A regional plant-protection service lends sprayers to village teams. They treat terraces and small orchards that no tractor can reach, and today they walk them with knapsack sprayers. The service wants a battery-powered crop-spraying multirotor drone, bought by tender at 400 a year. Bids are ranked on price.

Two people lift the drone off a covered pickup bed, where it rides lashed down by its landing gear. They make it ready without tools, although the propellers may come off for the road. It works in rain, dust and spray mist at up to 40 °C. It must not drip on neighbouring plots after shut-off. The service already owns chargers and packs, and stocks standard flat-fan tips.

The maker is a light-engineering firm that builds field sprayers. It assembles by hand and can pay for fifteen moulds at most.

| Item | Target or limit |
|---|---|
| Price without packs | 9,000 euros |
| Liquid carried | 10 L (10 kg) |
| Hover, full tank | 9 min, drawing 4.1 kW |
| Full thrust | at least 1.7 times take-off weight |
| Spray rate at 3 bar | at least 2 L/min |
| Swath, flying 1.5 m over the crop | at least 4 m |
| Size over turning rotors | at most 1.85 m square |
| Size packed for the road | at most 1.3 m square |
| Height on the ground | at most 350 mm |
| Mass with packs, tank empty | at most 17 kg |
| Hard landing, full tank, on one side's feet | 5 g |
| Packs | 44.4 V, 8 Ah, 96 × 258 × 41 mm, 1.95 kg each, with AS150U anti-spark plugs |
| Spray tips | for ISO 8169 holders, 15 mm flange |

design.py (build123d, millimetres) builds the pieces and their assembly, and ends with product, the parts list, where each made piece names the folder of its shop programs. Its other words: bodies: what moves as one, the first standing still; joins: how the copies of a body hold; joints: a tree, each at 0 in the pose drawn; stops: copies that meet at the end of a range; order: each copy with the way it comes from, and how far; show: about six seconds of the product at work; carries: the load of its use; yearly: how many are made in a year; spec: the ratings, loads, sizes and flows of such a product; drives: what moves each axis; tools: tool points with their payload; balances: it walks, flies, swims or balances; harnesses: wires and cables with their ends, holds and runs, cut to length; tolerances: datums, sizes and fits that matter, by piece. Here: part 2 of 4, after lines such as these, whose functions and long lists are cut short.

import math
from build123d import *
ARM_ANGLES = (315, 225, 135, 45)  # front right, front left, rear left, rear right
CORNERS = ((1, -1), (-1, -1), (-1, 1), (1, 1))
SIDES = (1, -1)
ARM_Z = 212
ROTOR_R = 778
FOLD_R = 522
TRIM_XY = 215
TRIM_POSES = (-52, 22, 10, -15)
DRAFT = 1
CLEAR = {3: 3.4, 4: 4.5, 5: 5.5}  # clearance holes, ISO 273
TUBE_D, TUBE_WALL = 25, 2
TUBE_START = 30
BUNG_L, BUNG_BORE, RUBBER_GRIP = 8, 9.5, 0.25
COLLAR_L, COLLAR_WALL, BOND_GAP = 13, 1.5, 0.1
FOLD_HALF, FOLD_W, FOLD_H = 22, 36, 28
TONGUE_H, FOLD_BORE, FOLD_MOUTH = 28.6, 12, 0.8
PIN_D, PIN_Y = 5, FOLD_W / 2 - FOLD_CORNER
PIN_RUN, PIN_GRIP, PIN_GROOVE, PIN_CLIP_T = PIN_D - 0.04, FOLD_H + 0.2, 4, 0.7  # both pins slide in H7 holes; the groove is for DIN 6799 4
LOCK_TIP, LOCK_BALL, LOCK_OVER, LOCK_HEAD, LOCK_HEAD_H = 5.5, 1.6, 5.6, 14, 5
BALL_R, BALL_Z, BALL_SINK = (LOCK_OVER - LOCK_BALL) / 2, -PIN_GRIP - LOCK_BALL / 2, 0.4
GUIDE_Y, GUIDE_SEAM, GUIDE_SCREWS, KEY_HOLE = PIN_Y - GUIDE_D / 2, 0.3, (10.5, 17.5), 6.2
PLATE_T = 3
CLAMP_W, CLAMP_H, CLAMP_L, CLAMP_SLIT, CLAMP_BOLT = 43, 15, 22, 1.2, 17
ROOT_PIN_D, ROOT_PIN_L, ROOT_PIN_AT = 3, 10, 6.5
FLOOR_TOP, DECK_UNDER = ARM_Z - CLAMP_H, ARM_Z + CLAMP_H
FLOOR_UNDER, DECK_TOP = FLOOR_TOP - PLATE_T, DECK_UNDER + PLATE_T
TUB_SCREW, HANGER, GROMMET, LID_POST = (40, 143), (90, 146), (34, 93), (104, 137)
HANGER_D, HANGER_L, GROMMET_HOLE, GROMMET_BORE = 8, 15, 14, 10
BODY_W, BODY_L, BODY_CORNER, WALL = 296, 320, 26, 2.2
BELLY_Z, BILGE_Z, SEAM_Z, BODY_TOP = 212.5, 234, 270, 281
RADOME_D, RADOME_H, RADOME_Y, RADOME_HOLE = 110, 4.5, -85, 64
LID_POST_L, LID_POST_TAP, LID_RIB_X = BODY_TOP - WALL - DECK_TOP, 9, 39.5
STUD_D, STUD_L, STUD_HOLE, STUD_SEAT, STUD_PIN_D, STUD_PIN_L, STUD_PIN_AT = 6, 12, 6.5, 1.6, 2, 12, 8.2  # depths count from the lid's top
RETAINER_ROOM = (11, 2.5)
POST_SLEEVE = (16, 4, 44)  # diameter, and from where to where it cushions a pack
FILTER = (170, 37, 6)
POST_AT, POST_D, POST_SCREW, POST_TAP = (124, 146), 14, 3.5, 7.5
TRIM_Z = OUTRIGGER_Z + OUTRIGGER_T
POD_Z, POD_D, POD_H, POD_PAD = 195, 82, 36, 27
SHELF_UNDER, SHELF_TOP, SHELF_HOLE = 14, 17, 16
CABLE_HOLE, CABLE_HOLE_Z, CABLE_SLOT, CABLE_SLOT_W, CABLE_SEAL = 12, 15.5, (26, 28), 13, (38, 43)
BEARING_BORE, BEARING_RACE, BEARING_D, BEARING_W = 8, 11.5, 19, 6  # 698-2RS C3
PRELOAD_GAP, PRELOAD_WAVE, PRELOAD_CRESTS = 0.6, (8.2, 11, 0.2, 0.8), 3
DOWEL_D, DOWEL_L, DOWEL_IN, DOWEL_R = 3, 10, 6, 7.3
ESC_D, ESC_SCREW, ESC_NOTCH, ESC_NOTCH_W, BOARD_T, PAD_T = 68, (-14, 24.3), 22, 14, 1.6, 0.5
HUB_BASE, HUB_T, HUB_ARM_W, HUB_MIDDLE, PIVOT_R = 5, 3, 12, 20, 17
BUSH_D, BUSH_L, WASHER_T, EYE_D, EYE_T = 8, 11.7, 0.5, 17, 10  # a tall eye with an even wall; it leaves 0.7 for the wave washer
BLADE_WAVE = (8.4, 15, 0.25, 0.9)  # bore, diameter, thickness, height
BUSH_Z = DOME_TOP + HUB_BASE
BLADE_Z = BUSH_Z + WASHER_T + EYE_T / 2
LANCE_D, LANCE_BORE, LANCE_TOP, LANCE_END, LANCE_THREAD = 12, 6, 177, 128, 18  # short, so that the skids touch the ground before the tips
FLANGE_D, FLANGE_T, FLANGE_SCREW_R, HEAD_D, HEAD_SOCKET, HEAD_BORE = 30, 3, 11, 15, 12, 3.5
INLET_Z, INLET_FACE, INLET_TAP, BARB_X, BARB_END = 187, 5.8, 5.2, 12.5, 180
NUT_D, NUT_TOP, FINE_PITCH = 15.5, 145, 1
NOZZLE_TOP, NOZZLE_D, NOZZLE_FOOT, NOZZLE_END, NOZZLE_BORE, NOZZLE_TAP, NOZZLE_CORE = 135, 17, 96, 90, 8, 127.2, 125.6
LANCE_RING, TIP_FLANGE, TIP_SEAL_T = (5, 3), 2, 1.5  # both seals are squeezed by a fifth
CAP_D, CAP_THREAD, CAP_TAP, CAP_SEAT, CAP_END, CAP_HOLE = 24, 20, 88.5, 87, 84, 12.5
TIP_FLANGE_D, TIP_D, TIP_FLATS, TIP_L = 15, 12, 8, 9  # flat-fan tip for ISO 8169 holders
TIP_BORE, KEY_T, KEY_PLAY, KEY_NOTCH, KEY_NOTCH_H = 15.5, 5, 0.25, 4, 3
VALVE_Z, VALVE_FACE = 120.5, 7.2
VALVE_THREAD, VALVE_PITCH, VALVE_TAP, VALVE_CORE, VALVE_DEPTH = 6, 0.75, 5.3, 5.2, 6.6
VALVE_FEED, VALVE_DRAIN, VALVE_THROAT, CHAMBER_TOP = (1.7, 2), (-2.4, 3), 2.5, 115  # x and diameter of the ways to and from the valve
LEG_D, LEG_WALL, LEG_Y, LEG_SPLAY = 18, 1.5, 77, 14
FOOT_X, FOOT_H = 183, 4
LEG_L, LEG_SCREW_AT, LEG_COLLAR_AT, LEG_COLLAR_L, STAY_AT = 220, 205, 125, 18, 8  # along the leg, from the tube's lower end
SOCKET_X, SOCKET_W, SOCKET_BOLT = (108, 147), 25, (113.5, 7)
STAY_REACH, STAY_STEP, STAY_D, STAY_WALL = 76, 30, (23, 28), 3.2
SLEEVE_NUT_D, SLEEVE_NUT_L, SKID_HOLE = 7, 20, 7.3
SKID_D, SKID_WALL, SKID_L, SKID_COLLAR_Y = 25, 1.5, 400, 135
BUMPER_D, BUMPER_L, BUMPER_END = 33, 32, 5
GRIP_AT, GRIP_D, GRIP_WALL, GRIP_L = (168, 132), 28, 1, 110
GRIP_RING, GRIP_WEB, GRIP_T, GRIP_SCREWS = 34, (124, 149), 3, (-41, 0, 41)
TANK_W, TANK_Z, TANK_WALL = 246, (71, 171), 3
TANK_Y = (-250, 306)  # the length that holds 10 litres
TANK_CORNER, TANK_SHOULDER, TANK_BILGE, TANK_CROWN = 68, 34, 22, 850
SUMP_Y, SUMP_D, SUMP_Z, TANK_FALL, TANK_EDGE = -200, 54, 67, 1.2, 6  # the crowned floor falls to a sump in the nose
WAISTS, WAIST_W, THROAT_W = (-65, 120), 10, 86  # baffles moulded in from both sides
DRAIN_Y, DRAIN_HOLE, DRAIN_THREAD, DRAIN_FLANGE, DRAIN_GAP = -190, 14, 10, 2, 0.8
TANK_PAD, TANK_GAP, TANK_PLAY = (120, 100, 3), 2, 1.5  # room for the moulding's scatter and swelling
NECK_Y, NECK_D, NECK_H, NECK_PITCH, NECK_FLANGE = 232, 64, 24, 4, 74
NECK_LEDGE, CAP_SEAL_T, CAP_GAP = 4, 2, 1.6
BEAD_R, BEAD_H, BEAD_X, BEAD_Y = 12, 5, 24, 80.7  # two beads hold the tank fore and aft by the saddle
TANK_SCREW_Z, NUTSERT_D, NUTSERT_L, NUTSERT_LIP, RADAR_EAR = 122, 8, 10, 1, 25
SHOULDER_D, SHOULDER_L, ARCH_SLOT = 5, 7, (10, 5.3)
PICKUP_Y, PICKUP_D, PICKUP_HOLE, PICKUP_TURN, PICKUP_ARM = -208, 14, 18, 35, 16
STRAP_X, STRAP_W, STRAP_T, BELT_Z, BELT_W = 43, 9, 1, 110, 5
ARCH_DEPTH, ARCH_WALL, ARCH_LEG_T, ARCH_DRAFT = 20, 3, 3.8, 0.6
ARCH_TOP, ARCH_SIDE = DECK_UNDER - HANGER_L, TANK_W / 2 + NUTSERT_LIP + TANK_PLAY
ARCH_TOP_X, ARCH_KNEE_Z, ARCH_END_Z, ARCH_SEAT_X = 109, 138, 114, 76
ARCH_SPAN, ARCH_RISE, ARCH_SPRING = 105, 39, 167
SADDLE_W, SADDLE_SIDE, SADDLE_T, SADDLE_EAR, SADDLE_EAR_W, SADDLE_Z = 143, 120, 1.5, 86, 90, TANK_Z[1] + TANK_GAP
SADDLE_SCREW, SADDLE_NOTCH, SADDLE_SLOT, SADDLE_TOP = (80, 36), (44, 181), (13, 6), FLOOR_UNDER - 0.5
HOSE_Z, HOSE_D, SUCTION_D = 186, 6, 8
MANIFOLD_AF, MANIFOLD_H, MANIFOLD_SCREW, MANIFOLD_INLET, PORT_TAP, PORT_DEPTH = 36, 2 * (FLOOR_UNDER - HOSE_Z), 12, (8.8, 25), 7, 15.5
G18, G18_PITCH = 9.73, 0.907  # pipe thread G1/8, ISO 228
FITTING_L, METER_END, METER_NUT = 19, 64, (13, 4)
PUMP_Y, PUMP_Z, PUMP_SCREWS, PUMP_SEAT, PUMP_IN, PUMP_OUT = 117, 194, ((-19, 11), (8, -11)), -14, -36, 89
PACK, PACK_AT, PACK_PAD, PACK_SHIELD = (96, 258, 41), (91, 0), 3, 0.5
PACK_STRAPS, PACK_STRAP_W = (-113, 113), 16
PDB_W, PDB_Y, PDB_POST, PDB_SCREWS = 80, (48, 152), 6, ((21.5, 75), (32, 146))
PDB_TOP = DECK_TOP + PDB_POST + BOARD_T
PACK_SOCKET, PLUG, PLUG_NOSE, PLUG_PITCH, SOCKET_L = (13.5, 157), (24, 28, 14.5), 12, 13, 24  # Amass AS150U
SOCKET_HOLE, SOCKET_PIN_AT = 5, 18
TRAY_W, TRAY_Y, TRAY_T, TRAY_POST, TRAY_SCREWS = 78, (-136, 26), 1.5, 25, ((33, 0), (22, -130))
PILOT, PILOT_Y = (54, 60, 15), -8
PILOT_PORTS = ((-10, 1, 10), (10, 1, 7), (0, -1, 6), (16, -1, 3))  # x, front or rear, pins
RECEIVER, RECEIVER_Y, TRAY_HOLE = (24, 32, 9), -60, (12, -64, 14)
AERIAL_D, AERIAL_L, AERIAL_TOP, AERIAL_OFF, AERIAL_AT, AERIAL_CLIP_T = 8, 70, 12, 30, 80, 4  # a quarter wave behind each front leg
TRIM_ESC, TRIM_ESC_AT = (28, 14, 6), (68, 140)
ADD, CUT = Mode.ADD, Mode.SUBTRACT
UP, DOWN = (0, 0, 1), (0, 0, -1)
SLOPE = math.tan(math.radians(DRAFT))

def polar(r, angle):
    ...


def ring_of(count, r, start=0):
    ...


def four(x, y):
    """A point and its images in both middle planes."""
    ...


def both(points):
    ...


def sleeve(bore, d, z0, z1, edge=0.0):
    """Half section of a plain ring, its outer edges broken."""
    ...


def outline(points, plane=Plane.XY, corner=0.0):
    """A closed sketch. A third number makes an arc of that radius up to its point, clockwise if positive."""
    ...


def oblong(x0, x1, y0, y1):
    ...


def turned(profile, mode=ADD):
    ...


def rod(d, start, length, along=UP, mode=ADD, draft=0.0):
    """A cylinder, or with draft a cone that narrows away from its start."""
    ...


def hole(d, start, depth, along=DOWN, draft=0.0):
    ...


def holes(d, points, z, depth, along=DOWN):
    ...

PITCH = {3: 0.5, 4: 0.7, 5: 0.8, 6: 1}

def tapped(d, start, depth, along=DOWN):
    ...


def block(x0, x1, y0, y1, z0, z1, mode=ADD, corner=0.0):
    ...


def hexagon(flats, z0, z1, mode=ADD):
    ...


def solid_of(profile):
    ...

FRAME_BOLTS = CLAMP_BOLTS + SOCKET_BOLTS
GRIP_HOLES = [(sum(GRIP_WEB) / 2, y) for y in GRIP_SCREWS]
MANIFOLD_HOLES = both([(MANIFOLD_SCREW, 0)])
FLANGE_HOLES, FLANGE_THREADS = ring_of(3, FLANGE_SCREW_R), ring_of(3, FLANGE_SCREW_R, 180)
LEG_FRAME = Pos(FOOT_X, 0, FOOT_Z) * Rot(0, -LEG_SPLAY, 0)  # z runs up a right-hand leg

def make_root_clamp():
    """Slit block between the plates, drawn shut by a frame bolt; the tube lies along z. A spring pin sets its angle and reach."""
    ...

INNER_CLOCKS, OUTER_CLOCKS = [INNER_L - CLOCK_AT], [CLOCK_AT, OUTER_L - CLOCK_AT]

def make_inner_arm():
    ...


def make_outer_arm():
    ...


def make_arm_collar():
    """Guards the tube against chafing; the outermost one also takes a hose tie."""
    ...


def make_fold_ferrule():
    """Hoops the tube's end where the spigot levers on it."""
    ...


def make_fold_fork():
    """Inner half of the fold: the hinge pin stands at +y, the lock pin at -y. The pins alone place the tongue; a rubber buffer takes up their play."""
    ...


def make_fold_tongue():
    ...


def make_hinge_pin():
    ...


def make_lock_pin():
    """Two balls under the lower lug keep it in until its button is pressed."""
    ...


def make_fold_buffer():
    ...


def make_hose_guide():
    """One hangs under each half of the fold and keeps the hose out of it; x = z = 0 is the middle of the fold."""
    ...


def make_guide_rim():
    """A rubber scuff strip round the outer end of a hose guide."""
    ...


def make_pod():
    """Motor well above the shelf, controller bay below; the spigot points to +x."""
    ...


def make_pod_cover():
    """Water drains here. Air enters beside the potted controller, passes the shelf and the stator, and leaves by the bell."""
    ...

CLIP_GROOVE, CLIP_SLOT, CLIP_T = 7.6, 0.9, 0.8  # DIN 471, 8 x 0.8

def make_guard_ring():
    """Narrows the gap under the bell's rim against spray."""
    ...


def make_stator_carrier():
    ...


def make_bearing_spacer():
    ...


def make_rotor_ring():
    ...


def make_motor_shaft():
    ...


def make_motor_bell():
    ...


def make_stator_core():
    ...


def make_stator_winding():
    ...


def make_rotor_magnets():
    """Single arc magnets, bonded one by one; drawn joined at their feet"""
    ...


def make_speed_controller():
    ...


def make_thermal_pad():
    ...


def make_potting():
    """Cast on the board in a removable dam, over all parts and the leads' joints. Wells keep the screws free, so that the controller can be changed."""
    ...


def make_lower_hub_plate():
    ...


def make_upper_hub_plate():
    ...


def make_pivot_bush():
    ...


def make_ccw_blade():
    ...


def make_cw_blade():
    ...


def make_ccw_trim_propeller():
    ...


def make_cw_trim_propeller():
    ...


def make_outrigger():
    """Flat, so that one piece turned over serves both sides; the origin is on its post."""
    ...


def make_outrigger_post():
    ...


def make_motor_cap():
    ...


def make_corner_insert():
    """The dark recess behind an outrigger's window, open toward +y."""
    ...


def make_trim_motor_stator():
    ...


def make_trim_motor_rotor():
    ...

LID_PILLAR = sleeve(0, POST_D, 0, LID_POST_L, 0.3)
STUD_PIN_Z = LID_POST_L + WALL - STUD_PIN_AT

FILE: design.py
def make_lid_post():
    """Stops a pack fore and aft, and holds the cross pin that a lid stud hooks on."""
    with BuildPart() as post:
        turned(LID_PILLAR)
        tapped(4, (0, 0, 0), LID_POST_TAP, UP)
        hole(STUD_HOLE, (0, 0, LID_POST_L), STUD_L)
        hole(RETAINER_ROOM[0], (0, 0, LID_POST_L), RETAINER_ROOM[1])
        hole(STUD_PIN_D, (-POST_D / 2, 0, STUD_PIN_Z), POST_D, (1, 0, 0))
    return post.part


def make_lid_stud():
    """Quarter-turn stud, locked, with its bail folded down; the origin is on the lid. Its cams' ramp and detent are drawn level"""
    slot = STUD_PIN_D / 2 + 0.1
    with BuildPart() as stud:
        turned([(0, STUD_SEAT + 2.5), (5, STUD_SEAT + 2.5), (5, STUD_SEAT + 1), (8, STUD_SEAT + 1), (8, STUD_SEAT), (STUD_D / 2, STUD_SEAT), *shank(STUD_D, STUD_L)[1:]])
        revolve(outline(oblong(6, 8, STUD_SEAT + 1, STUD_SEAT + 2.5), Plane.XZ), Axis.Z, 180)
        hole(3.2, (0, 0, -STUD_L), STUD_L - 4, UP)
        block(-slot, slot, -STUD_D, STUD_D, -STUD_L, slot - STUD_PIN_AT, CUT)
        for s in SIDES:
            cam = oblong(-s * slot, s * STUD_D, s * slot, -s * STUD_D)
            extrude(outline(cam, Plane.XY.offset(-STUD_PIN_AT - STUD_PIN_D / 2)), 2 * slot, mode=CUT)
    return stud.part


def make_antenna_cap():
    r, h, pilot = RADOME_D / 2, RADOME_H, RADOME_HOLE / 2 - 0.15
    return solid_of([(0, h), (r - 3.05, h), (r - 0.05, h - 3, 3), (r, 0), (r - 2.5, 0), (r - 2.6, h - 3), (r - 3.6, h - 2, -1), (pilot, h - 2), (pilot - 0.1, -WALL), (pilot - 1.2, -WALL), (pilot - 1.3, h - 2), (0, h - 2)])


def make_air_filter():
    with BuildPart() as foam:
        block(-FILTER[0] / 2, FILTER[0] / 2, 0, FILTER[1], 0, FILTER[2], corner=1)
    return foam.part


# ---- Landing gear

LEG_COLLAR = sleeve(LEG_D + BOND_GAP, LEG_D + 2 * COLLAR_WALL, -LEG_COLLAR_L / 2, LEG_COLLAR_L / 2, 0.4)
SOCKET_BORE = LEG_D + 0.1
SOCKET_SIDE = [(SOCKET_X[0], FLOOR_TOP), (SOCKET_X[1], FLOOR_TOP), (SOCKET_X[1] - 2 * CLAMP_H * math.tan(math.radians(LEG_SPLAY)), DECK_UNDER), (SOCKET_X[0], DECK_UNDER)]


def up_leg(length, y=0.0):
    return (LEG_FRAME * Pos(0, y, length)).position


def make_leg_socket():
    with BuildPart() as socket:
        extrude(outline(SOCKET_SIDE, Plane.XZ), SOCKET_W / 2, both=True)
        hole(SOCKET_BORE, up_leg(LEG_L), 4 * CLAMP_H, up_leg(0) - up_leg(1))
        hole(CLEAR[4], up_leg(LEG_SCREW_AT, -SOCKET_W / 2), SOCKET_W, (0, 1, 0))
        holes(CLEAR[4], [(SOCKET_BOLT[0], s * SOCKET_BOLT[1]) for s in SIDES], DECK_UNDER, 2 * CLAMP_H)
    return socket.part


def make_leg():
    with BuildPart() as leg:
        turned(sleeve(LEG_D - 2 * LEG_WALL, LEG_D, 0, LEG_L))
        hole(CLEAR[4], (0, -LEG_D / 2, LEG_SCREW_AT), LEG_D, (0, 1, 0))
        hole(CLEAR[5], (-LEG_D / 2, 0, STAY_AT), LEG_D, (1, 0, 0))
    return leg.part


def make_leg_collar():
    return solid_of(LEG_COLLAR)


STAY_ENDS = (3, STAY_REACH - 4)


def stay_form(inset):
    (z0, z1), (d0, d1) = STAY_ENDS, STAY_D
    return [(0, z0), (d0 / 2 - inset, z0), (d0 / 2 - inset + (STAY_STEP - z0) * SLOPE, STAY_STEP + inset), (d1 / 2 - inset, STAY_STEP + 2 + inset), (d1 / 2 - inset + (z1 - STAY_STEP) * SLOPE, z1), (0, z1)]


def make_skid_stay():
    """A stepped tube along z, saddled on the leg (along x) and on the skid (along y); one bolt passes through all three."""
    with BuildPart() as stay:
        turned(stay_form(0))
        turned(stay_form(STAY_WALL), CUT)
        hole(LEG_D, (-SKID_D, 0, 0), 2 * SKID_D, (1, 0, 0))
        hole(SKID_D, (0, -SKID_D, STAY_REACH), 2 * SKID_D, (0, 1, 0))
    return stay.part


def make_skid():
    with BuildPart() as skid:
        turned(sleeve(SKID_D - 2 * SKID_WALL, SKID_D, -SKID_L / 2, SKID_L / 2))
        for s in SIDES:
            hole(SKID_HOLE, (-SKID_D / 2, 0, s * LEG_Y), SKID_D, (1, 0, 0))
    return skid.part


def make_skid_cushion():
    r, depth = BUMPER_D / 2, BUMPER_L - BUMPER_END
    return solid_of([(0, BUMPER_END), (r - 2.5, BUMPER_END), (r - 0.5, BUMPER_END - 2, 2), (r, -depth), (SKID_D / 2, -depth), (SKID_D / 2 - 0.3, 0), (0, 0)])


def grip_cheek():
    """A cheek of the grip bracket, in x and z, from its bend down to the ring."""
    top, points = FLOOR_UNDER - 2 * GRIP_T, []
    for x, s in zip(GRIP_WEB, SIDES):
        way = Vector(x, top - 5) - Vector(GRIP_AT)
        touch = math.degrees(math.atan2(way.Y, way.X) + s * math.acos(GRIP_RING / 2 / way.length))
        points.append([(x, top), (x, top - 5), tuple(Vector(GRIP_AT) + Vector(polar(GRIP_RING / 2, touch)))[:2]])
    nose = tuple(Vector(GRIP_AT) + Vector(polar(GRIP_RING / 2, -60)))[:2]
    with BuildSketch() as cheek:
        add(outline([*points[0], (*nose, -GRIP_RING / 2), (*points[1][2], -GRIP_RING / 2), points[1][1], points[1][0]]))
        with Locations(GRIP_AT):
            Circle(GRIP_D / 2 + BOND_GAP, mode=CUT)
    return cheek.sketch


def elbow(centre, t, start):
    """Section of a square bend in sheet t thick, inner radius t, from that angle anticlockwise."""
    at = lambda r, a: tuple(Vector(centre) + Vector(polar(r, a)))[:2]
    return [at(2 * t, start), (*at(2 * t, start + 90), -2 * t), at(t, start + 90), (*at(t, start), t)]


def make_grip_bracket():
    flat = GRIP_L / 2 - 2 * GRIP_T
    with BuildPart() as bracket:
        block(*GRIP_WEB, -flat, 0, FLOOR_UNDER - GRIP_T, FLOOR_UNDER)
        extrude(outline(elbow((-flat, FLOOR_UNDER - 2 * GRIP_T), GRIP_T, 90), Plane.YZ.offset(GRIP_WEB[0])), GRIP_WEB[1] - GRIP_WEB[0])
        extrude(Plane.XZ.offset(GRIP_L / 2 - GRIP_T) * grip_cheek(), GRIP_T)
        mirror(about=Plane.XZ)
        holes(CLEAR[3], GRIP_HOLES, FLOOR_UNDER, GRIP_T)
    return bracket.part


def make_grip_tube():
    return solid_of(sleeve(GRIP_D - 2 * GRIP_WALL, GRIP_D, -GRIP_L / 2, GRIP_L / 2))


# ---- Tank and spray line

TANK_NUTSERTS = [((sx * TANK_W / 2, sy * HANGER[1], TANK_SCREW_Z), (sx, 0, 0)) for sx, sy in CORNERS] + [((s * RADAR_EAR, TANK_Y[1], TANK_SCREW_Z), (0, 1, 0)) for s in SIDES]
NECK_TOP = TANK_Z[1] + NECK_H


def keel(y):
    """Height of the tank's underside in its middle plane."""
    return TANK_Z[0] + (y - SUMP_Y) * math.tan(math.radians(TANK_FALL))


def tank_form(inset):
    floor = Plane((0, SUMP_Y, TANK_Z[0]), x_dir=(1, 0, 0), z_dir=(0, *polar(-1, TANK_FALL)))
    with BuildPart() as form:
        block(inset - TANK_W / 2, TANK_W / 2 - inset, TANK_Y[0] + inset, TANK_Y[1] - inset, 0, TANK_Z[1] - inset, corner=TANK_CORNER - inset)
        with BuildSketch(floor), Locations((0, TANK_CROWN)):
            Circle(TANK_CROWN - inset)
        extrude(amount=2 * TANK_Y[1], both=True, mode=Mode.INTERSECT)
        fillet(form.faces().sort_by(Axis.Z)[0].edges(), TANK_BILGE - inset)
        fillet(form.faces().sort_by(Axis.Z)[-1].edges(), TANK_SHOULDER - inset)
        with BuildSketch(), Locations(both([((THROAT_W + TANK_W) / 2, y) for y in WAISTS])):
            SlotOverall(TANK_W + 2 * inset, WAIST_W + 2 * inset)
        extrude(amount=2 * TANK_Z[1], mode=CUT)
        walls = [face for face in form.faces() if any(all(abs(v.Y - y) < WAIST_W for v in face.vertices()) for y in WAISTS)]
        edges = [edge for face in walls for edge in face.edges()]
        fillet([edge for edge in edges if edges.count(edge) == 1], TANK_EDGE - inset)
        r, edge, z = SUMP_D / 2 - inset, TANK_EDGE - inset, SUMP_Z + inset
        add(Pos(0, SUMP_Y) * solid_of([(0, z), (r - edge, z), (r, z + edge, -edge), (r, z + 2 * TANK_EDGE), (0, z + 2 * TANK_EDGE)]))
        r = BEAD_R - inset
        bead = revolve(outline([(-BEAD_X - r, 0), (-BEAD_X, r, r), (BEAD_X, r), (BEAD_X + r, 0, r)]), Axis.X, mode=Mode.PRIVATE)
        add([Pos(0, s * BEAD_Y, TANK_Z[1] + BEAD_H - BEAD_R) * bead for s in SIDES])
        r, z = NUTSERT_D / 2 + inset, -NUTSERT_L - inset
        boss = solid_of([(0, 1), (r, 1), (r, -NUTSERT_L), *[(NUTSERT_D / 2, z, inset)] * bool(inset), (0, z)])
        add([Plane(at, z_dir=out) * boss for at, out in TANK_NUTSERTS], mode=CUT)
    return form.part


def make_tank():
    """The inserts are pressed hot into blind sockets, so that no fastener passes through the wall."""
    with BuildPart() as tank:
        add(tank_form(0))
        add(tank_form(TANK_WALL), mode=CUT)
        hole(NECK_D, (0, NECK_Y, TANK_Z[1]), TANK_WALL)
        hole(PICKUP_HOLE, (0, PICKUP_Y, TANK_Z[1]), TANK_WALL)
        hole(DRAIN_HOLE, (0, DRAIN_Y, SUMP_Z), TANK_WALL, UP)
    return tank.part


def make_tank_insert():
    return solid_of([(2, NUTSERT_LIP), (6, NUTSERT_LIP), (6, 0), (NUTSERT_D / 2, 0), (NUTSERT_D / 2, -NUTSERT_L), (0, -NUTSERT_L), (0, 2 - NUTSERT_L), (2, 2 - NUTSERT_L)])


def make_tank_pad():
    with BuildPart() as pad:
        with BuildSketch():
            RectangleRounded(*TANK_PAD[:2], 8)
        extrude(amount=TANK_PAD[2])
    return pad.part


def arch_solid(shape, way):
    """One of the arch's outlines, drafted through its depth; way 1 narrows toward the face."""
    lean = way * ARCH_DEPTH / 2 * math.tan(math.radians(ARCH_DRAFT))
    return Solid.make_loft([(Pos(0, 0, s * ARCH_DEPTH / 2) * shape(-s * lean)).wire() for s in SIDES], ruled=True)


def mirrored(half):
    return outline(half + [(-x, z) for x, z in reversed(half)])


def arch_opening(g):
    return Face(Wire([Edge.make_ellipse(ARCH_SPAN + g, ARCH_RISE + g, Plane((0, ARCH_SPRING, 0)))]))


def arch_saddle(g):
    return outline(oblong(-ARCH_SIDE - g, ARCH_SIDE + g, 0, TANK_Z[1] + TANK_GAP + g), corner=TANK_SHOULDER + TANK_GAP + g)


def arch_hollow():
    """The pockets in the arch's back."""

    def room(g):
        roof = ARCH_TOP - ARCH_WALL + g
        return mirrored([(ARCH_SEAT_X + g, ARCH_TOP + 5), (ARCH_SEAT_X + g, roof), (ARCH_TOP_X - 2.4 + g, roof), (ARCH_SIDE - 2.8 + g, ARCH_KNEE_Z + 14), (ARCH_SPAN, ARCH_KNEE_Z + 8)])

    with BuildPart() as hollow:
        add(arch_solid(room, 1))
        for rim in (arch_opening, arch_saddle):
            add(arch_solid(lambda g: rim(ARCH_WALL + g), -1), mode=CUT)
        block(-TANK_W, TANK_W, 0, 2 * ARCH_TOP, ARCH_DEPTH / 2 - ARCH_WALL, ARCH_DEPTH, CUT)
        for x, _ in both([(HANGER[0] + s * 4.6, 0) for s in SIDES]):  # ribs that trap the nuts and tie their seats to the rim
            add(arch_solid(lambda g: outline(oblong(x - 0.9 - g, x + 0.9 + g, ARCH_SPRING, ARCH_TOP)), -1), mode=CUT)
    return hollow.part


def arch_moulding():
    def outside(g):
        x = ARCH_SIDE + ARCH_LEG_T + g
        return mirrored([(ARCH_TOP_X + 0.8 * g, ARCH_TOP + g), (x, ARCH_KNEE_Z), (x, ARCH_END_Z - g)])

    with BuildPart() as arch:
        add(arch_solid(outside, 1))
        for room in (arch_hollow(), arch_solid(arch_opening, -1), arch_solid(arch_saddle, -1), *map(arch_slot, SIDES)):
            add(room, mode=CUT)
    return arch.part


ARCH_HOLES = [((s * HANGER[0], ARCH_TOP + 0.5, 0), (0, -1, 0), CLEAR[4], 2 * ARCH_WALL) for s in SIDES]


def arch_slot(side):
    """A tank screw's shoulder slides in it, along and across."""
    with BuildPart() as slot:
        with BuildSketch(Plane((side * (ARCH_SIDE - 1), TANK_SCREW_Z, 0), x_dir=UP, z_dir=(side, 0, 0))):
            SlotOverall(*ARCH_SLOT)
        extrude(amount=2 * ARCH_DEPTH, taper=-DRAFT)
    return slot.part


def make_tank_arch():
    """Hangs the tank from the deck. Drawn lying, its face at +z and its middle at z = 0."""
    with BuildPart() as arch:
        add(arch_moulding())
        for at, along, d, depth in ARCH_HOLES:
            hole(d, at, depth, along)
    return arch.part


def make_tank_saddle():
    """Folded tray between frame and tank. It covers the manifold; the hoses leave by its open corners, and the tank straps pass over its floor."""
    t, z0, half, w = SADDLE_T, SADDLE_Z, SADDLE_W / 2, SADDLE_SIDE / 2
    flat = half - 2 * t
    with BuildPart() as saddle:
        extrude(outline([(0, 0), (flat, 0), (flat, w), (w, flat), (0, flat)], Plane.XY.offset(z0)), t)
        extrude(outline(elbow((flat, z0 + 2 * t), t, -90), Plane.XZ), -w)
        extrude(outline(elbow((flat, z0 + 2 * t), t, -90), Plane.YZ), w)
        block(half - t, half, 0, w, z0 + 2 * t, FLOOR_UNDER - 3 * t)
        block(half - t, half, 0, SADDLE_EAR_W / 2, z0 + 2 * t, FLOOR_UNDER - 2 * t)
        block(0, w, half - t, half, z0 + 2 * t, SADDLE_TOP)
        extrude(outline(elbow((half + t, FLOOR_UNDER - 2 * t), t, 90), Plane.XZ), -SADDLE_EAR_W / 2)
        block(half + t, SADDLE_EAR, 0, SADDLE_EAR_W / 2, FLOOR_UNDER - t, FLOOR_UNDER)
        hole(CLEAR[3], (*SADDLE_SCREW, FLOOR_UNDER), t)
        block(STRAP_X - SADDLE_SLOT[0] / 2, STRAP_X + SADDLE_SLOT[0] / 2, half - SADDLE_SLOT[1], half, z0, z0 + SADDLE_SLOT[1], CUT)
        mirror(about=Plane.XZ)
        mirror(about=Plane.YZ)
        block(-SADDLE_NOTCH[0] / 2, SADDLE_NOTCH[0] / 2, flat, half, SADDLE_NOTCH[1], FLOOR_UNDER, CUT)
    return saddle.part


def make_tank_strap():
    def loop(g):
        (y0, y1), z1, a, b, floor = TANK_Y, TANK_Z[1], TANK_SHOULDER, TANK_BILGE, SADDLE_W / 2 - SADDLE_SLOT[1]
        crown, over = (STRAP_X - STRAP_W / 2) ** 2 / (2 * TANK_CROWN), SADDLE_Z + SADDLE_T + g
        nose, tail = keel(y0 + b) + crown, keel(y1 - b) + crown
        return outline([(y0 - g, z1 - a), (y0 + a, z1 + g, a + g), (-floor - 30, z1 + g), (-floor, over), (floor, over), (floor + 30, z1 + g), (y1 - a, z1 + g),
                        (y1 + g, z1 - a, a + g), (y1 + g, tail + b), (y1 - b, tail - g, b + g), (y0 + b, nose - g), (y0 - g, nose + b, b + g)], Plane.YZ)

    with BuildPart() as strap:
        extrude(loop(STRAP_T), STRAP_W / 2, both=True)
        extrude(loop(0), STRAP_W / 2, both=True, mode=CUT)
        block(-7, 7, TANK_Y[1], TANK_Y[1] + 6, BELT_Z + 6, BELT_Z + 26, corner=1.5)  # cam buckle
    return strap.part


def make_tank_band():
    with BuildPart() as belt:
        for g, mode in ((STRAP_T, ADD), (0, CUT)):
            block(-TANK_W / 2 - g, TANK_W / 2 + g, TANK_Y[0] - STRAP_T - g, TANK_Y[1] + STRAP_T + g, BELT_Z - BELT_W / 2, BELT_Z + BELT_W / 2, mode, TANK_CORNER + g)
    return belt.part


def make_manifold():
    with BuildPart() as manifold:
        with BuildSketch():
            RegularPolygon(MANIFOLD_AF / 2, 8, major_radius=False, rotation=22.5)
        extrude(amount=MANIFOLD_H / 2, both=True)
        for angle in ARM_ANGLES:
            at, inward = (*polar(MANIFOLD_AF / 2, angle), 0), (*polar(-1, angle), 0)
            hole(5, at, PORT_TAP, inward)
            hole(5 - PITCH[5], at, PORT_DEPTH, inward)
        hole(G18, (0, MANIFOLD_AF / 2, 0), PORT_TAP + 1, (0, -1, 0))
        hole(MANIFOLD_INLET[0], (0, MANIFOLD_AF / 2, 0), MANIFOLD_INLET[1], (0, -1, 0))
        hole(MANIFOLD_INLET[0], (0, MANIFOLD_AF / 2 - MANIFOLD_INLET[1], 0), 2.6, (0, -1, 0), 59)  # drill point
        holes(CLEAR[3], MANIFOLD_HOLES, MANIFOLD_H / 2, MANIFOLD_H)
    return manifold.part


HEAD_END, HEAD_TAP, HEAD_CORE = LANCE_TOP - HEAD_SOCKET, LANCE_TOP + 1.5, LANCE_TOP + 3.2
LANCE_HEAD = [(0, HEAD_END), (HEAD_D / 2 - 0.4, HEAD_END), (HEAD_D / 2, HEAD_END + 0.4), (HEAD_D / 2, POD_Z - FLANGE_T), (FLANGE_D / 2, POD_Z - FLANGE_T), (FLANGE_D / 2, POD_Z), (0, POD_Z)]
HEAD_DEPTH, SPOT_D = INLET_Z - HEAD_END, 9
LANCE = sleeve(LANCE_BORE, LANCE_D, LANCE_END, LANCE_TOP, 0.7)
NOZZLE_NUT = sleeve(LANCE_D, NUT_D, NOZZLE_TOP, NUT_TOP, 0.4)
NOZZLE_BODY = [(NUT_D / 2, NOZZLE_TOP), (NOZZLE_D / 2, NOZZLE_TOP - 2), (NOZZLE_D / 2, CHAMBER_TOP), (CAP_D / 2, NOZZLE_FOOT + 2, -70)]
NOZZLE_STUB = [(CAP_THREAD / 2 - 0.6, NOZZLE_END), (CAP_THREAD / 2, NOZZLE_END + 0.6), (CAP_THREAD / 2, NOZZLE_FOOT), (CAP_D / 2, NOZZLE_FOOT)]
NOZZLE_RELIEF = (CAP_THREAD - 1.6, 1.5)
NOZZLE_CAP = [(CAP_HOLE / 2 + 2.25, CAP_END), (CAP_D / 2, NOZZLE_END, -7), (CAP_D / 2, NOZZLE_FOOT)]
TIP_SEAT = CAP_SEAT + KEY_T
TIP_ROOF = TIP_SEAT + TIP_FLANGE + 0.8 * TIP_SEAL_T


def make_lance_head():
    with BuildPart() as head:
        turned(LANCE_HEAD)
        hole(LANCE_D, (0, 0, HEAD_END), HEAD_TAP - HEAD_END, UP)  # M12 x 1, sealed and locked with anaerobic thread sealant
        hole(LANCE_D - FINE_PITCH, (0, 0, HEAD_END), HEAD_CORE - HEAD_END, UP)
        hole(HEAD_BORE, (0, 0, HEAD_END), HEAD_DEPTH, UP)
        tapped(5, (-INLET_FACE, 0, INLET_Z), INLET_TAP, (1, 0, 0))
        hole(SPOT_D, (-INLET_FACE, 0, INLET_Z), 2, (-1, 0, 0))
        holes(CLEAR[3], FLANGE_HOLES, POD_Z, FLANGE_T)
    return head.part


def make_lance():
    return solid_of(LANCE)


def make_nozzle_nut():
    """Locks the nozzle body once it has squeezed the lance's O-ring."""
    return solid_of(NOZZLE_NUT)


def make_nozzle_body():
    """The only way from lance to tip leads through the anti-drip valve."""
    with BuildPart() as body:
        turned([(0, NOZZLE_TOP), *NOZZLE_BODY, *NOZZLE_STUB[::-1], (0, NOZZLE_END)])
        hole(NOZZLE_BORE, (0, 0, NOZZLE_END), CHAMBER_TOP - NOZZLE_END, UP)
        hole(TIP_BORE, (0, 0, NOZZLE_END), TIP_ROOF - NOZZLE_END, UP)
        with BuildSketch(Plane.XY.offset(NOZZLE_END)):  # the tip key takes the pair of notches that lies across the flight
            for angle in ARM_ANGLES[:2]:
                Rectangle(CAP_D, KEY_NOTCH, rotation=angle)
        extrude(amount=KEY_NOTCH_H, mode=CUT)
        hole(LANCE_D, (0, 0, NOZZLE_TOP), NOZZLE_TOP - NOZZLE_TAP)
        hole(LANCE_D - FINE_PITCH, (0, 0, NOZZLE_TOP), NOZZLE_TOP - NOZZLE_CORE)
        turned(sleeve(NOZZLE_RELIEF[0], CAP_D, NOZZLE_FOOT - NOZZLE_RELIEF[1], NOZZLE_FOOT), CUT)
        for d, depth in ((VALVE_THREAD, VALVE_TAP), (VALVE_CORE, VALVE_DEPTH), (VALVE_THROAT, VALVE_FACE - VALVE_DRAIN[0])):
            hole(d, (VALVE_FACE, 0, VALVE_Z), depth, (-1, 0, 0))
        hole(VALVE_FEED[1], (VALVE_FEED[0], 0, NOZZLE_CORE), NOZZLE_CORE - VALVE_Z)
        hole(VALVE_DRAIN[1], (VALVE_DRAIN[0], 0, CHAMBER_TOP), VALVE_Z + VALVE_DRAIN[1] / 2 - CHAMBER_TOP, UP)
        hole(SPOT_D, (VALVE_FACE, 0, VALVE_Z), 2, (1, 0, 0))
    return body.part


def make_nozzle_cap():
    with BuildPart() as cap:
        turned([(CAP_HOLE / 2, CAP_END), *NOZZLE_CAP, (CAP_HOLE / 2, NOZZLE_FOOT)])
        hole(CAP_THREAD, (0, 0, NOZZLE_FOOT), NOZZLE_FOOT - CAP_TAP)
        hole(CAP_THREAD - FINE_PITCH, (0, 0, NOZZLE_FOOT), NOZZLE_FOOT - CAP_SEAT)
    return cap.part


def make_tip_key():
    """Holds the tip by its flats while the cap is tightened; its tabs stand in the nozzle body's notches."""
    with BuildPart() as key:
        with BuildSketch():
            Circle((TIP_BORE - 2 * KEY_PLAY) / 2)
            Rectangle(CAP_THREAD - 2 * FINE_PITCH, KEY_NOTCH - KEY_PLAY)
            add(tip_nose(KEY_PLAY), mode=CUT)
        extrude(amount=KEY_T)
    return key.part


def tip_nose(play=0.0):
    with BuildSketch() as nose:
        Circle((TIP_D + play) / 2)
        Rectangle(2 * TIP_D, TIP_FLATS + play, mode=Mode.INTERSECT)
    return nose.sketch


def make_spray_tip():
    """The fan lies along its flats, in x."""
    end = TIP_SEAT - TIP_L
    with BuildPart() as tip:
        extrude(Pos(0, 0, end) * tip_nose(), TIP_L)
        chamfer(tip.faces().sort_by(Axis.Z)[0].edges(), 1)
        rod(TIP_FLANGE_D, (0, 0, TIP_SEAT), TIP_FLANGE)
        turned([(0, TIP_ROOF), (2, TIP_ROOF), (2, end + 3), (0.6, end + 2), (0.6, end), (0, end)], CUT)
        block(-TIP_D, TIP_D, -0.35, 0.35, 0, end + 1.2, CUT)
    return tip.part


def make_drip_valve():
    """A cartridge with seals at nose and collar: liquid enters at its neck and leaves by its nose. Drawn open"""
    with BuildPart() as valve:
        turned([(0, -VALVE_DEPTH), (2, -VALVE_DEPTH), (2, -4), (VALVE_THREAD / 2, -4), (VALVE_THREAD / 2, 0), (4, 0), (4, 13), (0, 13)])
        hole(2.2, (0, 0, -VALVE_DEPTH), VALVE_DEPTH, UP)
        hole(1.6, (-3, 0, 1.4 - VALVE_DEPTH), 6, (1, 0, 0))
    return valve.part


def make_drip_valve_cap():
    with BuildPart() as cap:
        turned([(0, 16.5), (4, 16.5), (7, 13.5, 3), (7, 8.5), (5.5, 7, 1.5), (4, 7), (4, 13), (0, 13)])
        holes(1.6, ring_of(10, 7.3), 17, 11)
    return cap.part


def make_hose_elbow():
    """Thread along -z; the barb points to -x."""
    reach, drop = BARB_X - INLET_FACE, INLET_Z - BARB_END
    with BuildPart() as fitting:
        turned([(0, -3), (2.5, -3), (2.5, 0), (3.8, 0), (3.8, reach + 2.5), (2.8, reach + 3.5), (0, reach + 3.5)])
        rod(HOSE_D - 0.4, (0, 0, reach), drop, (-1, 0, 0))
        rod(HOSE_D + 2.5, (-drop, 0, reach), 3, (1, 0, 0))  # union nut
        hole(3, (0, 0, reach + 1.8), reach + 5)
        hole(2.8, (0, 0, reach), drop, (-1, 0, 0))
    return fitting.part


def make_push_in_fitting():
    with BuildPart() as fitting:
        turned([(1.25, -4), (2, -4), (2.5, -3.5), (2.5, 0), (5.9, 0), (5.9, 16.5), (3.95, 16.5), (3.95, 17.6), (5, 17.6), (5, FITTING_L), (1.25, FITTING_L)])
        hexagon(12, 0, 4)
        hole(2.5, (0, 0, FITTING_L), 2 * FITTING_L)
        hole(HOSE_D + 0.2, (0, 0, FITTING_L), 17)
    return fitting.part


def make_flow_meter():
    length = METER_END - MANIFOLD_AF / 2
    with BuildPart() as meter:
        turned([(2.5, -6), (G18 / 2, -6), (G18 / 2, 6), (6.5, 6), (6.5, 14), (8, 15), (8, length - 10), (6.9, length - 9), (6.9, length), (2.5, length)])
        block(-16, -7, -5, 5, length - 17, length - 9, corner=1)  # Hall pick-up
    return meter.part


def make_meter_nut():
    """Seals the flow meter's thread and locks it with its pick-up level."""
    with BuildPart() as nut:
        hexagon(METER_NUT[0], 0, METER_NUT[1])
        hole(G18, (0, 0, 0), METER_NUT[1], UP)
    return nut.part


def make_pump_head():
    """The shaft lies along x; the origin is on it, over the outlet."""
    port = HOSE_Z - PUMP_Z
    with BuildPart() as pump:
        extrude(outline(oblong(-18, 18, -18, 18), Plane.YZ.offset(-26), 4), 40)
        rod(34, (14, 0, 0), 16, (1, 0, 0))  # controller
        rod(27, (30, 0, 0), 28, (1, 0, 0))  # stator
        block(17, 29, -25, -12, -6, 4, corner=2)  # lead outlet
        hole(5, (58, 0, 0), 58, (-1, 0, 0))
        hole(12, (4.5, 0, 0), 8, (1, 0, 0))  # crank room
        rod(14, (0, PUMP_OUT - PUMP_Y, port), 12, (0, 1, 0))
        rod(15, (PUMP_IN, 0, port), 12, (1, 0, 0))
        hole(5, (0, PUMP_OUT - PUMP_Y, port), PUMP_Y - PUMP_OUT, (0, 1, 0))
        hole(6, (PUMP_IN, 0, port), 22, (1, 0, 0))
        rod(12, (-8, 18, 0), 6, (0, 1, 0))  # relief valve
        holes(CLEAR[4], PUMP_SCREWS, 18, 36)
        holes(8.2, PUMP_SCREWS, PUMP_SEAT, 18)
    return pump.part


def make_pump_rotor():
    with BuildPart() as rotor:
        rod(34, (31, 0, 0), 31, (1, 0, 0))
        hole(28, (31, 0, 0), 28, (1, 0, 0))
        rod(4.96, (0, 0, 0), 60, (1, 0, 0))
        rod(9, (4.6, 1, 0), 7.8, (1, 0, 0))  # eccentric
    return rotor.part


def make_pickup_pipe():
    """Plug, elbow, dip tube and foot filter; the origin is on the tank's top."""
    foot, port = SUMP_Z + TANK_WALL + 1.5 - TANK_Z[1], HOSE_Z - TANK_Z[1]
    with BuildPart() as pipe:
        turned([(0, port + 7), (7, port + 7), (7, 4), (10, 4), (10, 2), (PICKUP_D / 2, 2), (PICKUP_D / 2, -8), (4, -10), (4, foot + 16), (6.5, foot + 14), (6.5, foot), (0, foot)])
        rod(13, (0, 0, port), PICKUP_ARM, (0, 1, 0))
        hole(6, (0, 0, port + 3), port + 3 - foot)
        hole(5.8, (0, 0, port), PICKUP_ARM, (0, 1, 0))
    return pipe.part


def make_filler_neck():
    """Spun into the tank's top until it welds; the origin is on its rim."""
    r, flange, pilot = NECK_D / 2, TANK_WALL - NECK_H, -NECK_H - TANK_WALL
    return solid_of([(r - TANK_WALL, 0), (r, 0), (r, flange), (NECK_FLANGE / 2, flange), (NECK_FLANGE / 2, -NECK_H), (r - 0.1, -NECK_H), (r - 0.3, pilot),
                     (r - TANK_WALL - 2, pilot), (r - TANK_WALL - 2, -NECK_LEDGE), (r - TANK_WALL, -NECK_LEDGE)])


def make_drain_boss():
    """Spun into the sump's floor until it welds; the origin is on the sump's underside."""
    r = DRAIN_HOLE / 2
    return solid_of([(DRAIN_THREAD / 2, TANK_WALL), (r - 0.2, TANK_WALL), (r - 0.1, 0), (r + 3, 0), (r + 3, -DRAIN_FLANGE), (DRAIN_THREAD / 2, -DRAIN_FLANGE)])


def make_drain_plug():
    with BuildPart() as plug:
        turned([(0, 3), (9.5, 3), (10, 2.5), (10, 0), *shank(DRAIN_THREAD, 6)])
        holes(2, ring_of(12, 10.4), 3, 3)
    return plug.part


def make_tank_grommet():
    r, bore, barb = PICKUP_HOLE / 2, PICKUP_D / 2 - 0.3, -TANK_WALL - 0.3
    return solid_of([(bore, 2), (r + 2, 2), (r + 2, 0), (r + 0.15, 0), (r + 0.15, barb), (r + 0.5, barb), (r - 0.5, -7), (bore, -7)])


def make_filler_strainer():
    bore = NECK_D / 2 - TANK_WALL - 2.5
    return solid_of([(bore - 1, 1.5), (bore + 2, 1.5), (bore + 2, 0), (bore, 0), (bore - 6, -50), (0, -50), (0, -49), (bore - 7, -49)])


def make_filler_cap():
    with BuildPart() as cap:
        turned([(0.75, 7), (7, 7), (8, 4.5), (NECK_D / 2 + 2, 4.5), (NECK_D / 2 + 4, 2.5, 2), (NECK_D / 2 + 4, -16), (NECK_D / 2, -16), (NECK_D / 2, CAP_GAP), (0.75, CAP_GAP)])
        holes(6, ring_of(18, NECK_D / 2 + 5.8), 5, 22)
    return cap.part

# ---- Electrics

def make_distribution_board():
    with BuildPart() as board:
        block(-PDB_W / 2, PDB_W / 2, *PDB_Y, 0, BOARD_T, corner=2)
        for x, y in both([GROMMET]):  # the leads from under the deck rise here
            block(x - math.copysign(GROMMET_BORE / 2, x), 2 * x, y - GROMMET_HOLE / 2, y + GROMMET_HOLE / 2, 0, BOARD_T, CUT, 3)
        holes(3.2, both(PDB_SCREWS), BOARD_T, BOARD_T)
        holes(SOCKET_HOLE, both([(PACK_SOCKET[0] + s * PLUG_PITCH / 2, PACK_SOCKET[1] - SOCKET_PIN_AT) for s in SIDES]), BOARD_T, BOARD_T)
    return board.part


def plug_nose(play, mode):
    w, _, h = PLUG
    extrude(outline(oblong(1.5 - w / 2 - play, w / 2 - 1.5 + play, 1.5 - play, h - 1.5 + play), Plane.XZ, 4 + play), PLUG_NOSE + play, mode=mode)


def make_pack_socket():
    """The origin is on the board, under its mouth."""
    with BuildPart() as socket:
        extrude(outline(oblong(-PLUG[0] / 2, PLUG[0] / 2, 0, PLUG[2]), Plane.XZ, 2), SOCKET_L)
        plug_nose(0.1, CUT)
        for s in SIDES:
            rod(7, (s * PLUG_PITCH / 2, -2, PLUG[2] / 2), PLUG_NOSE, (0, -1, 0))
            rod(SOCKET_HOLE - 0.2, (s * PLUG_PITCH / 2, -SOCKET_PIN_AT, 0), 2 * BOARD_T, DOWN)
    return socket.part


def make_pack_plug():
    with BuildPart() as plug:
        extrude(outline(oblong(-PLUG[0] / 2, PLUG[0] / 2, 0, PLUG[2]), Plane.XZ, 4), -PLUG[1])
        plug_nose(0, ADD)
        for s in SIDES:
            hole(7, (s * PLUG_PITCH / 2, 0, PLUG[2] / 2), PLUG_NOSE, (0, -1, 0))
    return plug.part


def make_aerial_clip():
    with BuildPart() as clip:
        with BuildSketch():
            add(outline(oblong(-4, 4, 0, AERIAL_OFF)))
            for y, d in ((0, LEG_D), (AERIAL_OFF, AERIAL_D)):
                with Locations((0, y)):
                    Circle(d / 2 + 3)
                    Circle(d / 2 + BOND_GAP, mode=CUT)
        extrude(amount=AERIAL_CLIP_T)
    return clip.part


def make_avionics_tray():
    with BuildPart() as tray:
        block(-TRAY_W / 2, TRAY_W / 2, *TRAY_Y, 0, TRAY_T, corner=6)
        holes(CLEAR[3], both(TRAY_SCREWS), TRAY_T, TRAY_T)
        hole(TRAY_HOLE[2], (*TRAY_HOLE[:2], TRAY_T), TRAY_T)
    return tray.part


def make_pack_pad():
    """Lies under the right-hand pack, or turned over under the left-hand one."""
    with BuildPart() as pad:
        block(PACK_AT[0] - 40, PACK_AT[0] + 40, -PACK[1] / 2, PACK[1] / 2, 0, PACK_PAD, corner=5)
        holes(10, FRAME_BOLTS, PACK_PAD, PACK_PAD)
    return pad.part


def make_pack_shield():
    """Keeps the frame bolts' heads off the cells."""
    with BuildPart() as shield:
        with BuildSketch():
            RectangleRounded(PACK[0] - 2, PACK[1], 5)
        extrude(amount=PACK_SHIELD)
    return shield.part


def casing(size, edge):
    with BuildPart() as case:
        Box(*size, align=(Align.CENTER, Align.CENTER, Align.MIN))
        fillet(case.edges().filter_by(Axis.Y), edge)
    return case.part


def make_flight_controller():
    with BuildPart() as pilot:
        add(casing(PILOT, 2))
        for x, side, pins in PILOT_PORTS:  # JST GH sockets
            with Locations((x, side * PILOT[1] / 2, PILOT[2] / 2)):
                Box(1.25 * pins + 1.5, 6.4, 4.4, mode=CUT)
    return pilot.part


def make_pack_strap():
    top = PLATE_T + PACK_PAD + PACK_SHIELD + PACK[2]
    with BuildPart() as strap:
        for g, mode in ((STRAP_T, ADD), (0, CUT)):
            x, r = PACK[0] / 2 + g, 4 + g
            extrude(outline([(-x, -g), (-x, top - 4), (r - x, top + g, r), (x - r, top + g), (x, top - 4, r), (x, -g)], Plane.XZ), PACK_STRAP_W / 2, both=True, mode=mode)
    return strap.part


# ---- Standard parts

def shank(d, length):
    return [(d / 2, 0), (d / 2, 0.12 * d - length), (0.38 * d, -length), (0, -length)]


def screw(head, d, length, key):
    with BuildPart() as piece:
        turned([*head, *shank(d, length)[head[-1][0] == d / 2:]])
        hexagon(key, head[0][1] - 0.32 * d, head[0][1], CUT)
    return piece.part


def button_screw(d, length):
    return screw([(0, 0.55 * d), (0.42 * d, 0.55 * d), (0.95 * d, 0.08 * d, d), (0.95 * d, 0)], d, length, {3: 2, 4: 2.5, 5: 3}[d])


def lock_nut(d, flats, height):
    with BuildPart() as nut:
        hexagon(flats, 0, 0.8 * d)
        rod(0.94 * flats, (0, 0, 0.8 * d), height - 0.8 * d, draft=15)
        hole(d, (0, 0, height), height)
    return nut.part


def plain_nut(d, flats):
    with BuildPart() as nut:
        hexagon(flats, 0, 0.8 * d)
        hole(d, (0, 0, 0), d, UP)
    return nut.part


def o_ring(bore, cord):
    with BuildPart() as ring:
        Torus((bore + cord) / 2, cord / 2)
    return ring.part


def standoff(length, d=3, flats=5.5):
    with BuildPart() as post:
        hexagon(flats, 0, length)
        turned([(0, 0), *shank(d, 6)])
        hole(d, (0, 0, length), min(length - 1.5, 10))
    return post.part


def spring_pin(d, length):
    with BuildPart() as pin:
        turned(sleeve(0.6 * d, d, 0, length, 0.1 * d))
        block(0, d, -0.05 * d, 0.05 * d, 0, length, CUT)
    return pin.part


def make_e_clip():
    with BuildPart() as clip:
        turned(sleeve(PIN_GROOVE, 9, 0, PIN_CLIP_T))
        block(0, PIN_D, -1.67, 1.67, 0, PIN_CLIP_T, CUT)
    return clip.part


def make_grommet():
    """Pushed in from above until its cone springs out under the deck."""
    r, bore = GROMMET_HOLE / 2, GROMMET_BORE / 2
    return solid_of([(bore, 2), (r + 2, 2), (r + 2, 0), (r, 0), (r, -PLATE_T), (r + 0.8, -PLATE_T), (r - 0.7, -PLATE_T - 3), (bore, -PLATE_T - 3)])


def wave_spring(bore, d, t, height):
    """Drawn part way squeezed, 0.2 into the piece above it"""
    crown = height - t
    bow = (d ** 2 / 4 + crown ** 2) / (2 * crown)
    with BuildPart() as spring:
        reach = d / 2 + 0.5
        end = crown - bow + math.sqrt(bow ** 2 - reach ** 2)
        extrude(outline([(-reach, end + t), (reach, end + t, bow), (reach, end), (-reach, end, -bow)], Plane.YZ), d, both=True)
        turned(sleeve(bore, d, -1, 2), Mode.INTERSECT)
    return spring.part


def make_preload_spring():
    """Drawn part way squeezed, 0.2 into the shaft's collar"""
    bore, d, t, height = PRELOAD_WAVE
    swing = (height - t) / 2
    wave = [(angle, swing + swing * math.cos(math.radians(PRELOAD_CRESTS * angle))) for angle in range(0, 360, 10)]
    rims = [Edge.make_spline([(*polar(size / 2, angle), z) for angle, z in wave], periodic=True) for size in (bore, d)]
    with BuildPart() as spring:
        extrude(Face.make_surface_from_curves(*rims), t, UP)
    return spring.part


def make_circlip():
    with BuildPart() as clip:
        with BuildSketch():
            with Locations((0, 0.3)):
                Circle(CLIP_GROOVE / 2 + 1.2)
            with Locations(both([(2.1, -4.6)])):
                RectangleRounded(2.4, 3.6, 0.8)
            Circle(CLIP_GROOVE / 2, mode=CUT)
            add(outline(oblong(-0.95, 0.95, -8, 0)), mode=CUT)
            with Locations(both([(2.1, -5.3)])):
                Circle(0.6, mode=CUT)
        extrude(amount=CLIP_T)
    return clip.part


# ---- Places

def facing(point, way):
    return Plane(point, z_dir=way).location


def on(places, points, z, way=UP):
    """The same pattern of points in each of several places."""
    return [place * facing((*point, z), way) for place in places for point in points]


HERE = [Location()]
OVER = Rot(0, 180, 0)
HALVES = [Rot(0, 0, 0), Rot(0, 0, 180)]
ARMS = [Rot(0, 0, angle) for angle in ARM_ANGLES]
FOLDS = [arm * Pos(FOLD_R, 0, ARM_Z) for arm in ARMS]
BALLS = [fold * Pos(0, -PIN_Y, FOLD_H / 2 + BALL_Z) * half * Pos(BALL_R, 0, 0) for fold in FOLDS for half in HALVES]
GUIDES = [fold * Pos(0, GUIDE_Y, (FOLD_H - height) / 2) * half for fold in FOLDS for half, height in zip(HALVES, (TONGUE_H, FOLD_H))]
PODS = [arm * Pos(ROTOR_R, 0, POD_Z) * HALVES[1] for arm in ARMS]
LANCES = [arm * Pos(ROTOR_R, 0, 0) for arm in ARMS]
ROTORS = [Pos(pod.position) for pod in PODS]
BLADES = [rotor * Rot(0, 0, 90 * k) * Pos(PIVOT_R, 0, BLADE_Z) for rotor in ROTORS for k in range(4)]
TRIMS = [Pos(x, y, TRIM_Z) for x, y in four(TRIM_XY, TRIM_XY)]
TRIM_ROTORS = [trim * Rot(0, 0, angle) for trim, angle in zip(TRIMS, TRIM_POSES)]
SOCKETS = [half * Pos(0, s * LEG_Y, 0) for half in HALVES for s in SIDES]
LEGS = [socket * LEG_FRAME for socket in SOCKETS]
STAYS = [leg * Pos(0, 0, STAY_AT) * Rot(0, 90, 0) for leg in LEGS]
SKIDS = [half * LEG_FRAME * Pos(STAY_REACH, 0, STAY_AT) * Rot(90, 0, 0) for half in HALVES]
VALVES = [lance * Pos(VALVE_FACE, 0, VALVE_Z) * Rot(0, 90, 0) for lance in LANCES]
NUTSERTS = [facing(at, out) for at, out in TANK_NUTSERTS]
AERIALS = [leg * Pos(0, 0, AERIAL_AT) * half for leg, half in zip(LEGS[1:3], HALVES)]
PICKUP = Pos(0, PICKUP_Y, TANK_Z[1]) * Rot(0, 0, PICKUP_TURN)
METER = Pos(0, MANIFOLD_AF / 2, HOSE_Z) * Rot(-90, 0, 0)
DRAIN = Pos(0, DRAIN_Y, SUMP_Z - DRAIN_FLANGE - DRAIN_GAP)
STUDS = [Pos(x, y, BODY_TOP) for x, y in four(*LID_POST)]
PLUGS = [Pos(x, y, PDB_TOP) for x, y in both([PACK_SOCKET])]
CLOCKS = [(TUBE_START + x, 0) for x in INNER_CLOCKS] + [(FOLD_R + FOLD_HALF + x, 0) for x in OUTER_CLOCKS]
ESC_FACE = SHELF_UNDER - PAD_T - BOARD_T
HUB_TOP = BUSH_Z + BUSH_L + HUB_T
RADAR, RADAR_EAR_T, RADAR_SLOT = (36, 20, 18), 3, 7


def make_radar():
    """Looks down from the tank's tail. Its slots take up the moulding's scatter."""
    with BuildPart() as radar:
        block(-RADAR[0] / 2, RADAR[0] / 2, 0, RADAR[1], -RADAR[2] / 2, RADAR[2] / 2, corner=2)
        block(-RADAR_EAR - 6, RADAR_EAR + 6, 0, RADAR_EAR_T, -6, 6)
        with BuildSketch(Plane.XZ), Locations(both([(RADAR_EAR, 0)])):
            SlotOverall(RADAR_SLOT, CLEAR[4])
        extrude(amount=-RADAR_EAR_T, mode=CUT)
    return radar.part


if __name__ == "__main__":
    m3x5, m3x6, m3x8, m3x10, m3x20 = (button_screw(3, length) for length in (5, 6, 8, 10, 20))
    m4x10, m4x20, m4x30, m4x40 = (button_screw(4, length) for length in (10, 20, 30, 40))
    sunk_m3x8 = screw([(0, 0), (3.36, 0), (1.5, -1.86)], 3, 8, 2)
    tapping_screw = screw([(0, 2.4), (1.8, 2.4), (2.75, 1.4), (2.75, 0)], 2.9, 13, 2)
    stay_bolt, m4_nut, circlip = screw([(0, 5), (3.85, 5), (4.25, 4.5), (4.25, 0)], 5, 90, 4), plain_nut(4, 7), make_circlip()
    m4_lock_nut, lance_ring, root_pin, stud_pin = lock_nut(4, 7, 5), o_ring(*LANCE_RING), spring_pin(ROOT_PIN_D, ROOT_PIN_L), spring_pin(STUD_PIN_D, STUD_PIN_L)
    wave_washer, preload_spring = wave_spring(*BLADE_WAVE), make_preload_spring()
    tip_key, tip_seal = make_tip_key(), solid_of(sleeve(NOZZLE_BORE, TIP_FLANGE_D, -TIP_SEAL_T / 2, TIP_SEAL_T / 2))
    shoulder_screw = screw([(0, SHOULDER_L + 2.5), (5, SHOULDER_L + 2.5), (5, SHOULDER_L), (SHOULDER_D / 2, SHOULDER_L), (SHOULDER_D / 2, 0)], 4, 7, 2.5)
    stud, stud_washer, retainer = make_lid_stud(), solid_of(sleeve(STUD_D, 14, -0.2, STUD_SEAT + 0.2)), solid_of(sleeve(STUD_D, 10, -WALL - 1.4, -WALL - 1))
    sleeve_nut = solid_of([(0, 1.8), (6, 1.8), (7, 0.8), (7, 0), (SLEEVE_NUT_D / 2, 0), (SLEEVE_NUT_D / 2, -SLEEVE_NUT_L), (2.5, -SLEEVE_NUT_L), (2.5, -2.7), (0, -2.7)])
    nutsert, grommet, pack_socket, pack_plug = make_tank_insert(), make_grommet(), make_pack_socket(), make_pack_plug()
    aerial, aerial_clip = solid_of(sleeve(0, AERIAL_D, AERIAL_TOP - AERIAL_L, AERIAL_TOP, 1)), make_aerial_clip()
    bung = solid_of([(BUNG_BORE / 2, 2), (TUBE_D / 2, 2), (TUBE_D / 2, 0), (TUBE_D / 2 - TUBE_WALL + RUBBER_GRIP, 0), (TUBE_D / 2 - TUBE_WALL + RUBBER_GRIP, 2 - BUNG_L), (BUNG_BORE / 2, 2 - BUNG_L)])
    cable_seal, post_sleeve = solid_of(sleeve(BUNG_BORE, CABLE_HOLE + 2 * RUBBER_GRIP, *CABLE_SEAL, 0.3)), solid_of(sleeve(POST_D - RUBBER_GRIP, *POST_SLEEVE))
    foot = solid_of([(0, -FOOT_H), (LEG_D / 2 - 1, -FOOT_H), (LEG_D / 2, 1 - FOOT_H), (LEG_D / 2, 0), (LEG_D / 2 - LEG_WALL + RUBBER_GRIP, 0), (LEG_D / 2 - LEG_WALL + RUBBER_GRIP, 5), (0, 5)])
    hinge_pin, e_clip, hub_dowel = make_hinge_pin(), make_e_clip(), solid_of(sleeve(0, DOWEL_D, 0, DOWEL_L, 0.3))
    ferrule, buffer, guide_rim, lid_post, potting = make_fold_ferrule(), make_fold_buffer(), make_guide_rim(), make_lid_post(), make_potting()
    inner_race, outer_race = solid_of(sleeve(BEARING_BORE, BEARING_RACE, 0, BEARING_W)), solid_of(sleeve(BEARING_RACE + 0.5, BEARING_D, 0, BEARING_W, 0.3))
    hanger, board_post, tray_post, pump_post = solid_of(sleeve(4.3, HANGER_D, 0, HANGER_L, 0.2)), standoff(PDB_POST), standoff(TRAY_POST), standoff(HANGER_L, 4, 7)
    clamp, inner_arm, outer_arm, collar = make_root_clamp(), make_inner_arm(), make_outer_arm(), make_arm_collar()
    fork, tongue, lock_pin, lock_ball, guide = make_fold_fork(), make_fold_tongue(), make_lock_pin(), Sphere(LOCK_BALL / 2), make_hose_guide()
    pod, cover, guard, carrier, spacer = make_pod(), make_pod_cover(), make_guard_ring(), make_stator_carrier(), make_bearing_spacer()
    core, winding, controller, thermal_pad = make_stator_core(), make_stator_winding(), make_speed_controller(), make_thermal_pad()
    shaft, bell, rotor_ring, magnets = make_motor_shaft(), make_motor_bell(), make_rotor_ring(), make_rotor_magnets()
    lower_hub, upper_hub, bush, washer = make_lower_hub_plate(), make_upper_hub_plate(), make_pivot_bush(), solid_of(sleeve(BUSH_D + 0.1, 16, 0, WASHER_T))
    ccw_blade, cw_blade, ccw_trim, cw_trim = make_ccw_blade(), make_cw_blade(), make_ccw_trim_propeller(), make_cw_trim_propeller()
    outrigger, post, insert, motor_cap = make_outrigger(), make_outrigger_post(), make_corner_insert(), make_motor_cap()
    trim_stator, trim_rotor, trim_esc = make_trim_motor_stator(), make_trim_motor_rotor(), casing(TRIM_ESC, 1.5)
    socket, leg, leg_collar, stay, skid, cushion = make_leg_socket(), make_leg(), make_leg_collar(), make_skid_stay(), make_skid(), make_skid_cushion()
    bracket, grip, arch, tank_strap = make_grip_bracket(), make_grip_tube(), make_tank_arch(), make_tank_strap()
    lance_head, lance, nozzle_nut, nozzle_body, nozzle_cap = make_lance_head(), make_lance(), make_nozzle_nut(), make_nozzle_body(), make_nozzle_cap()
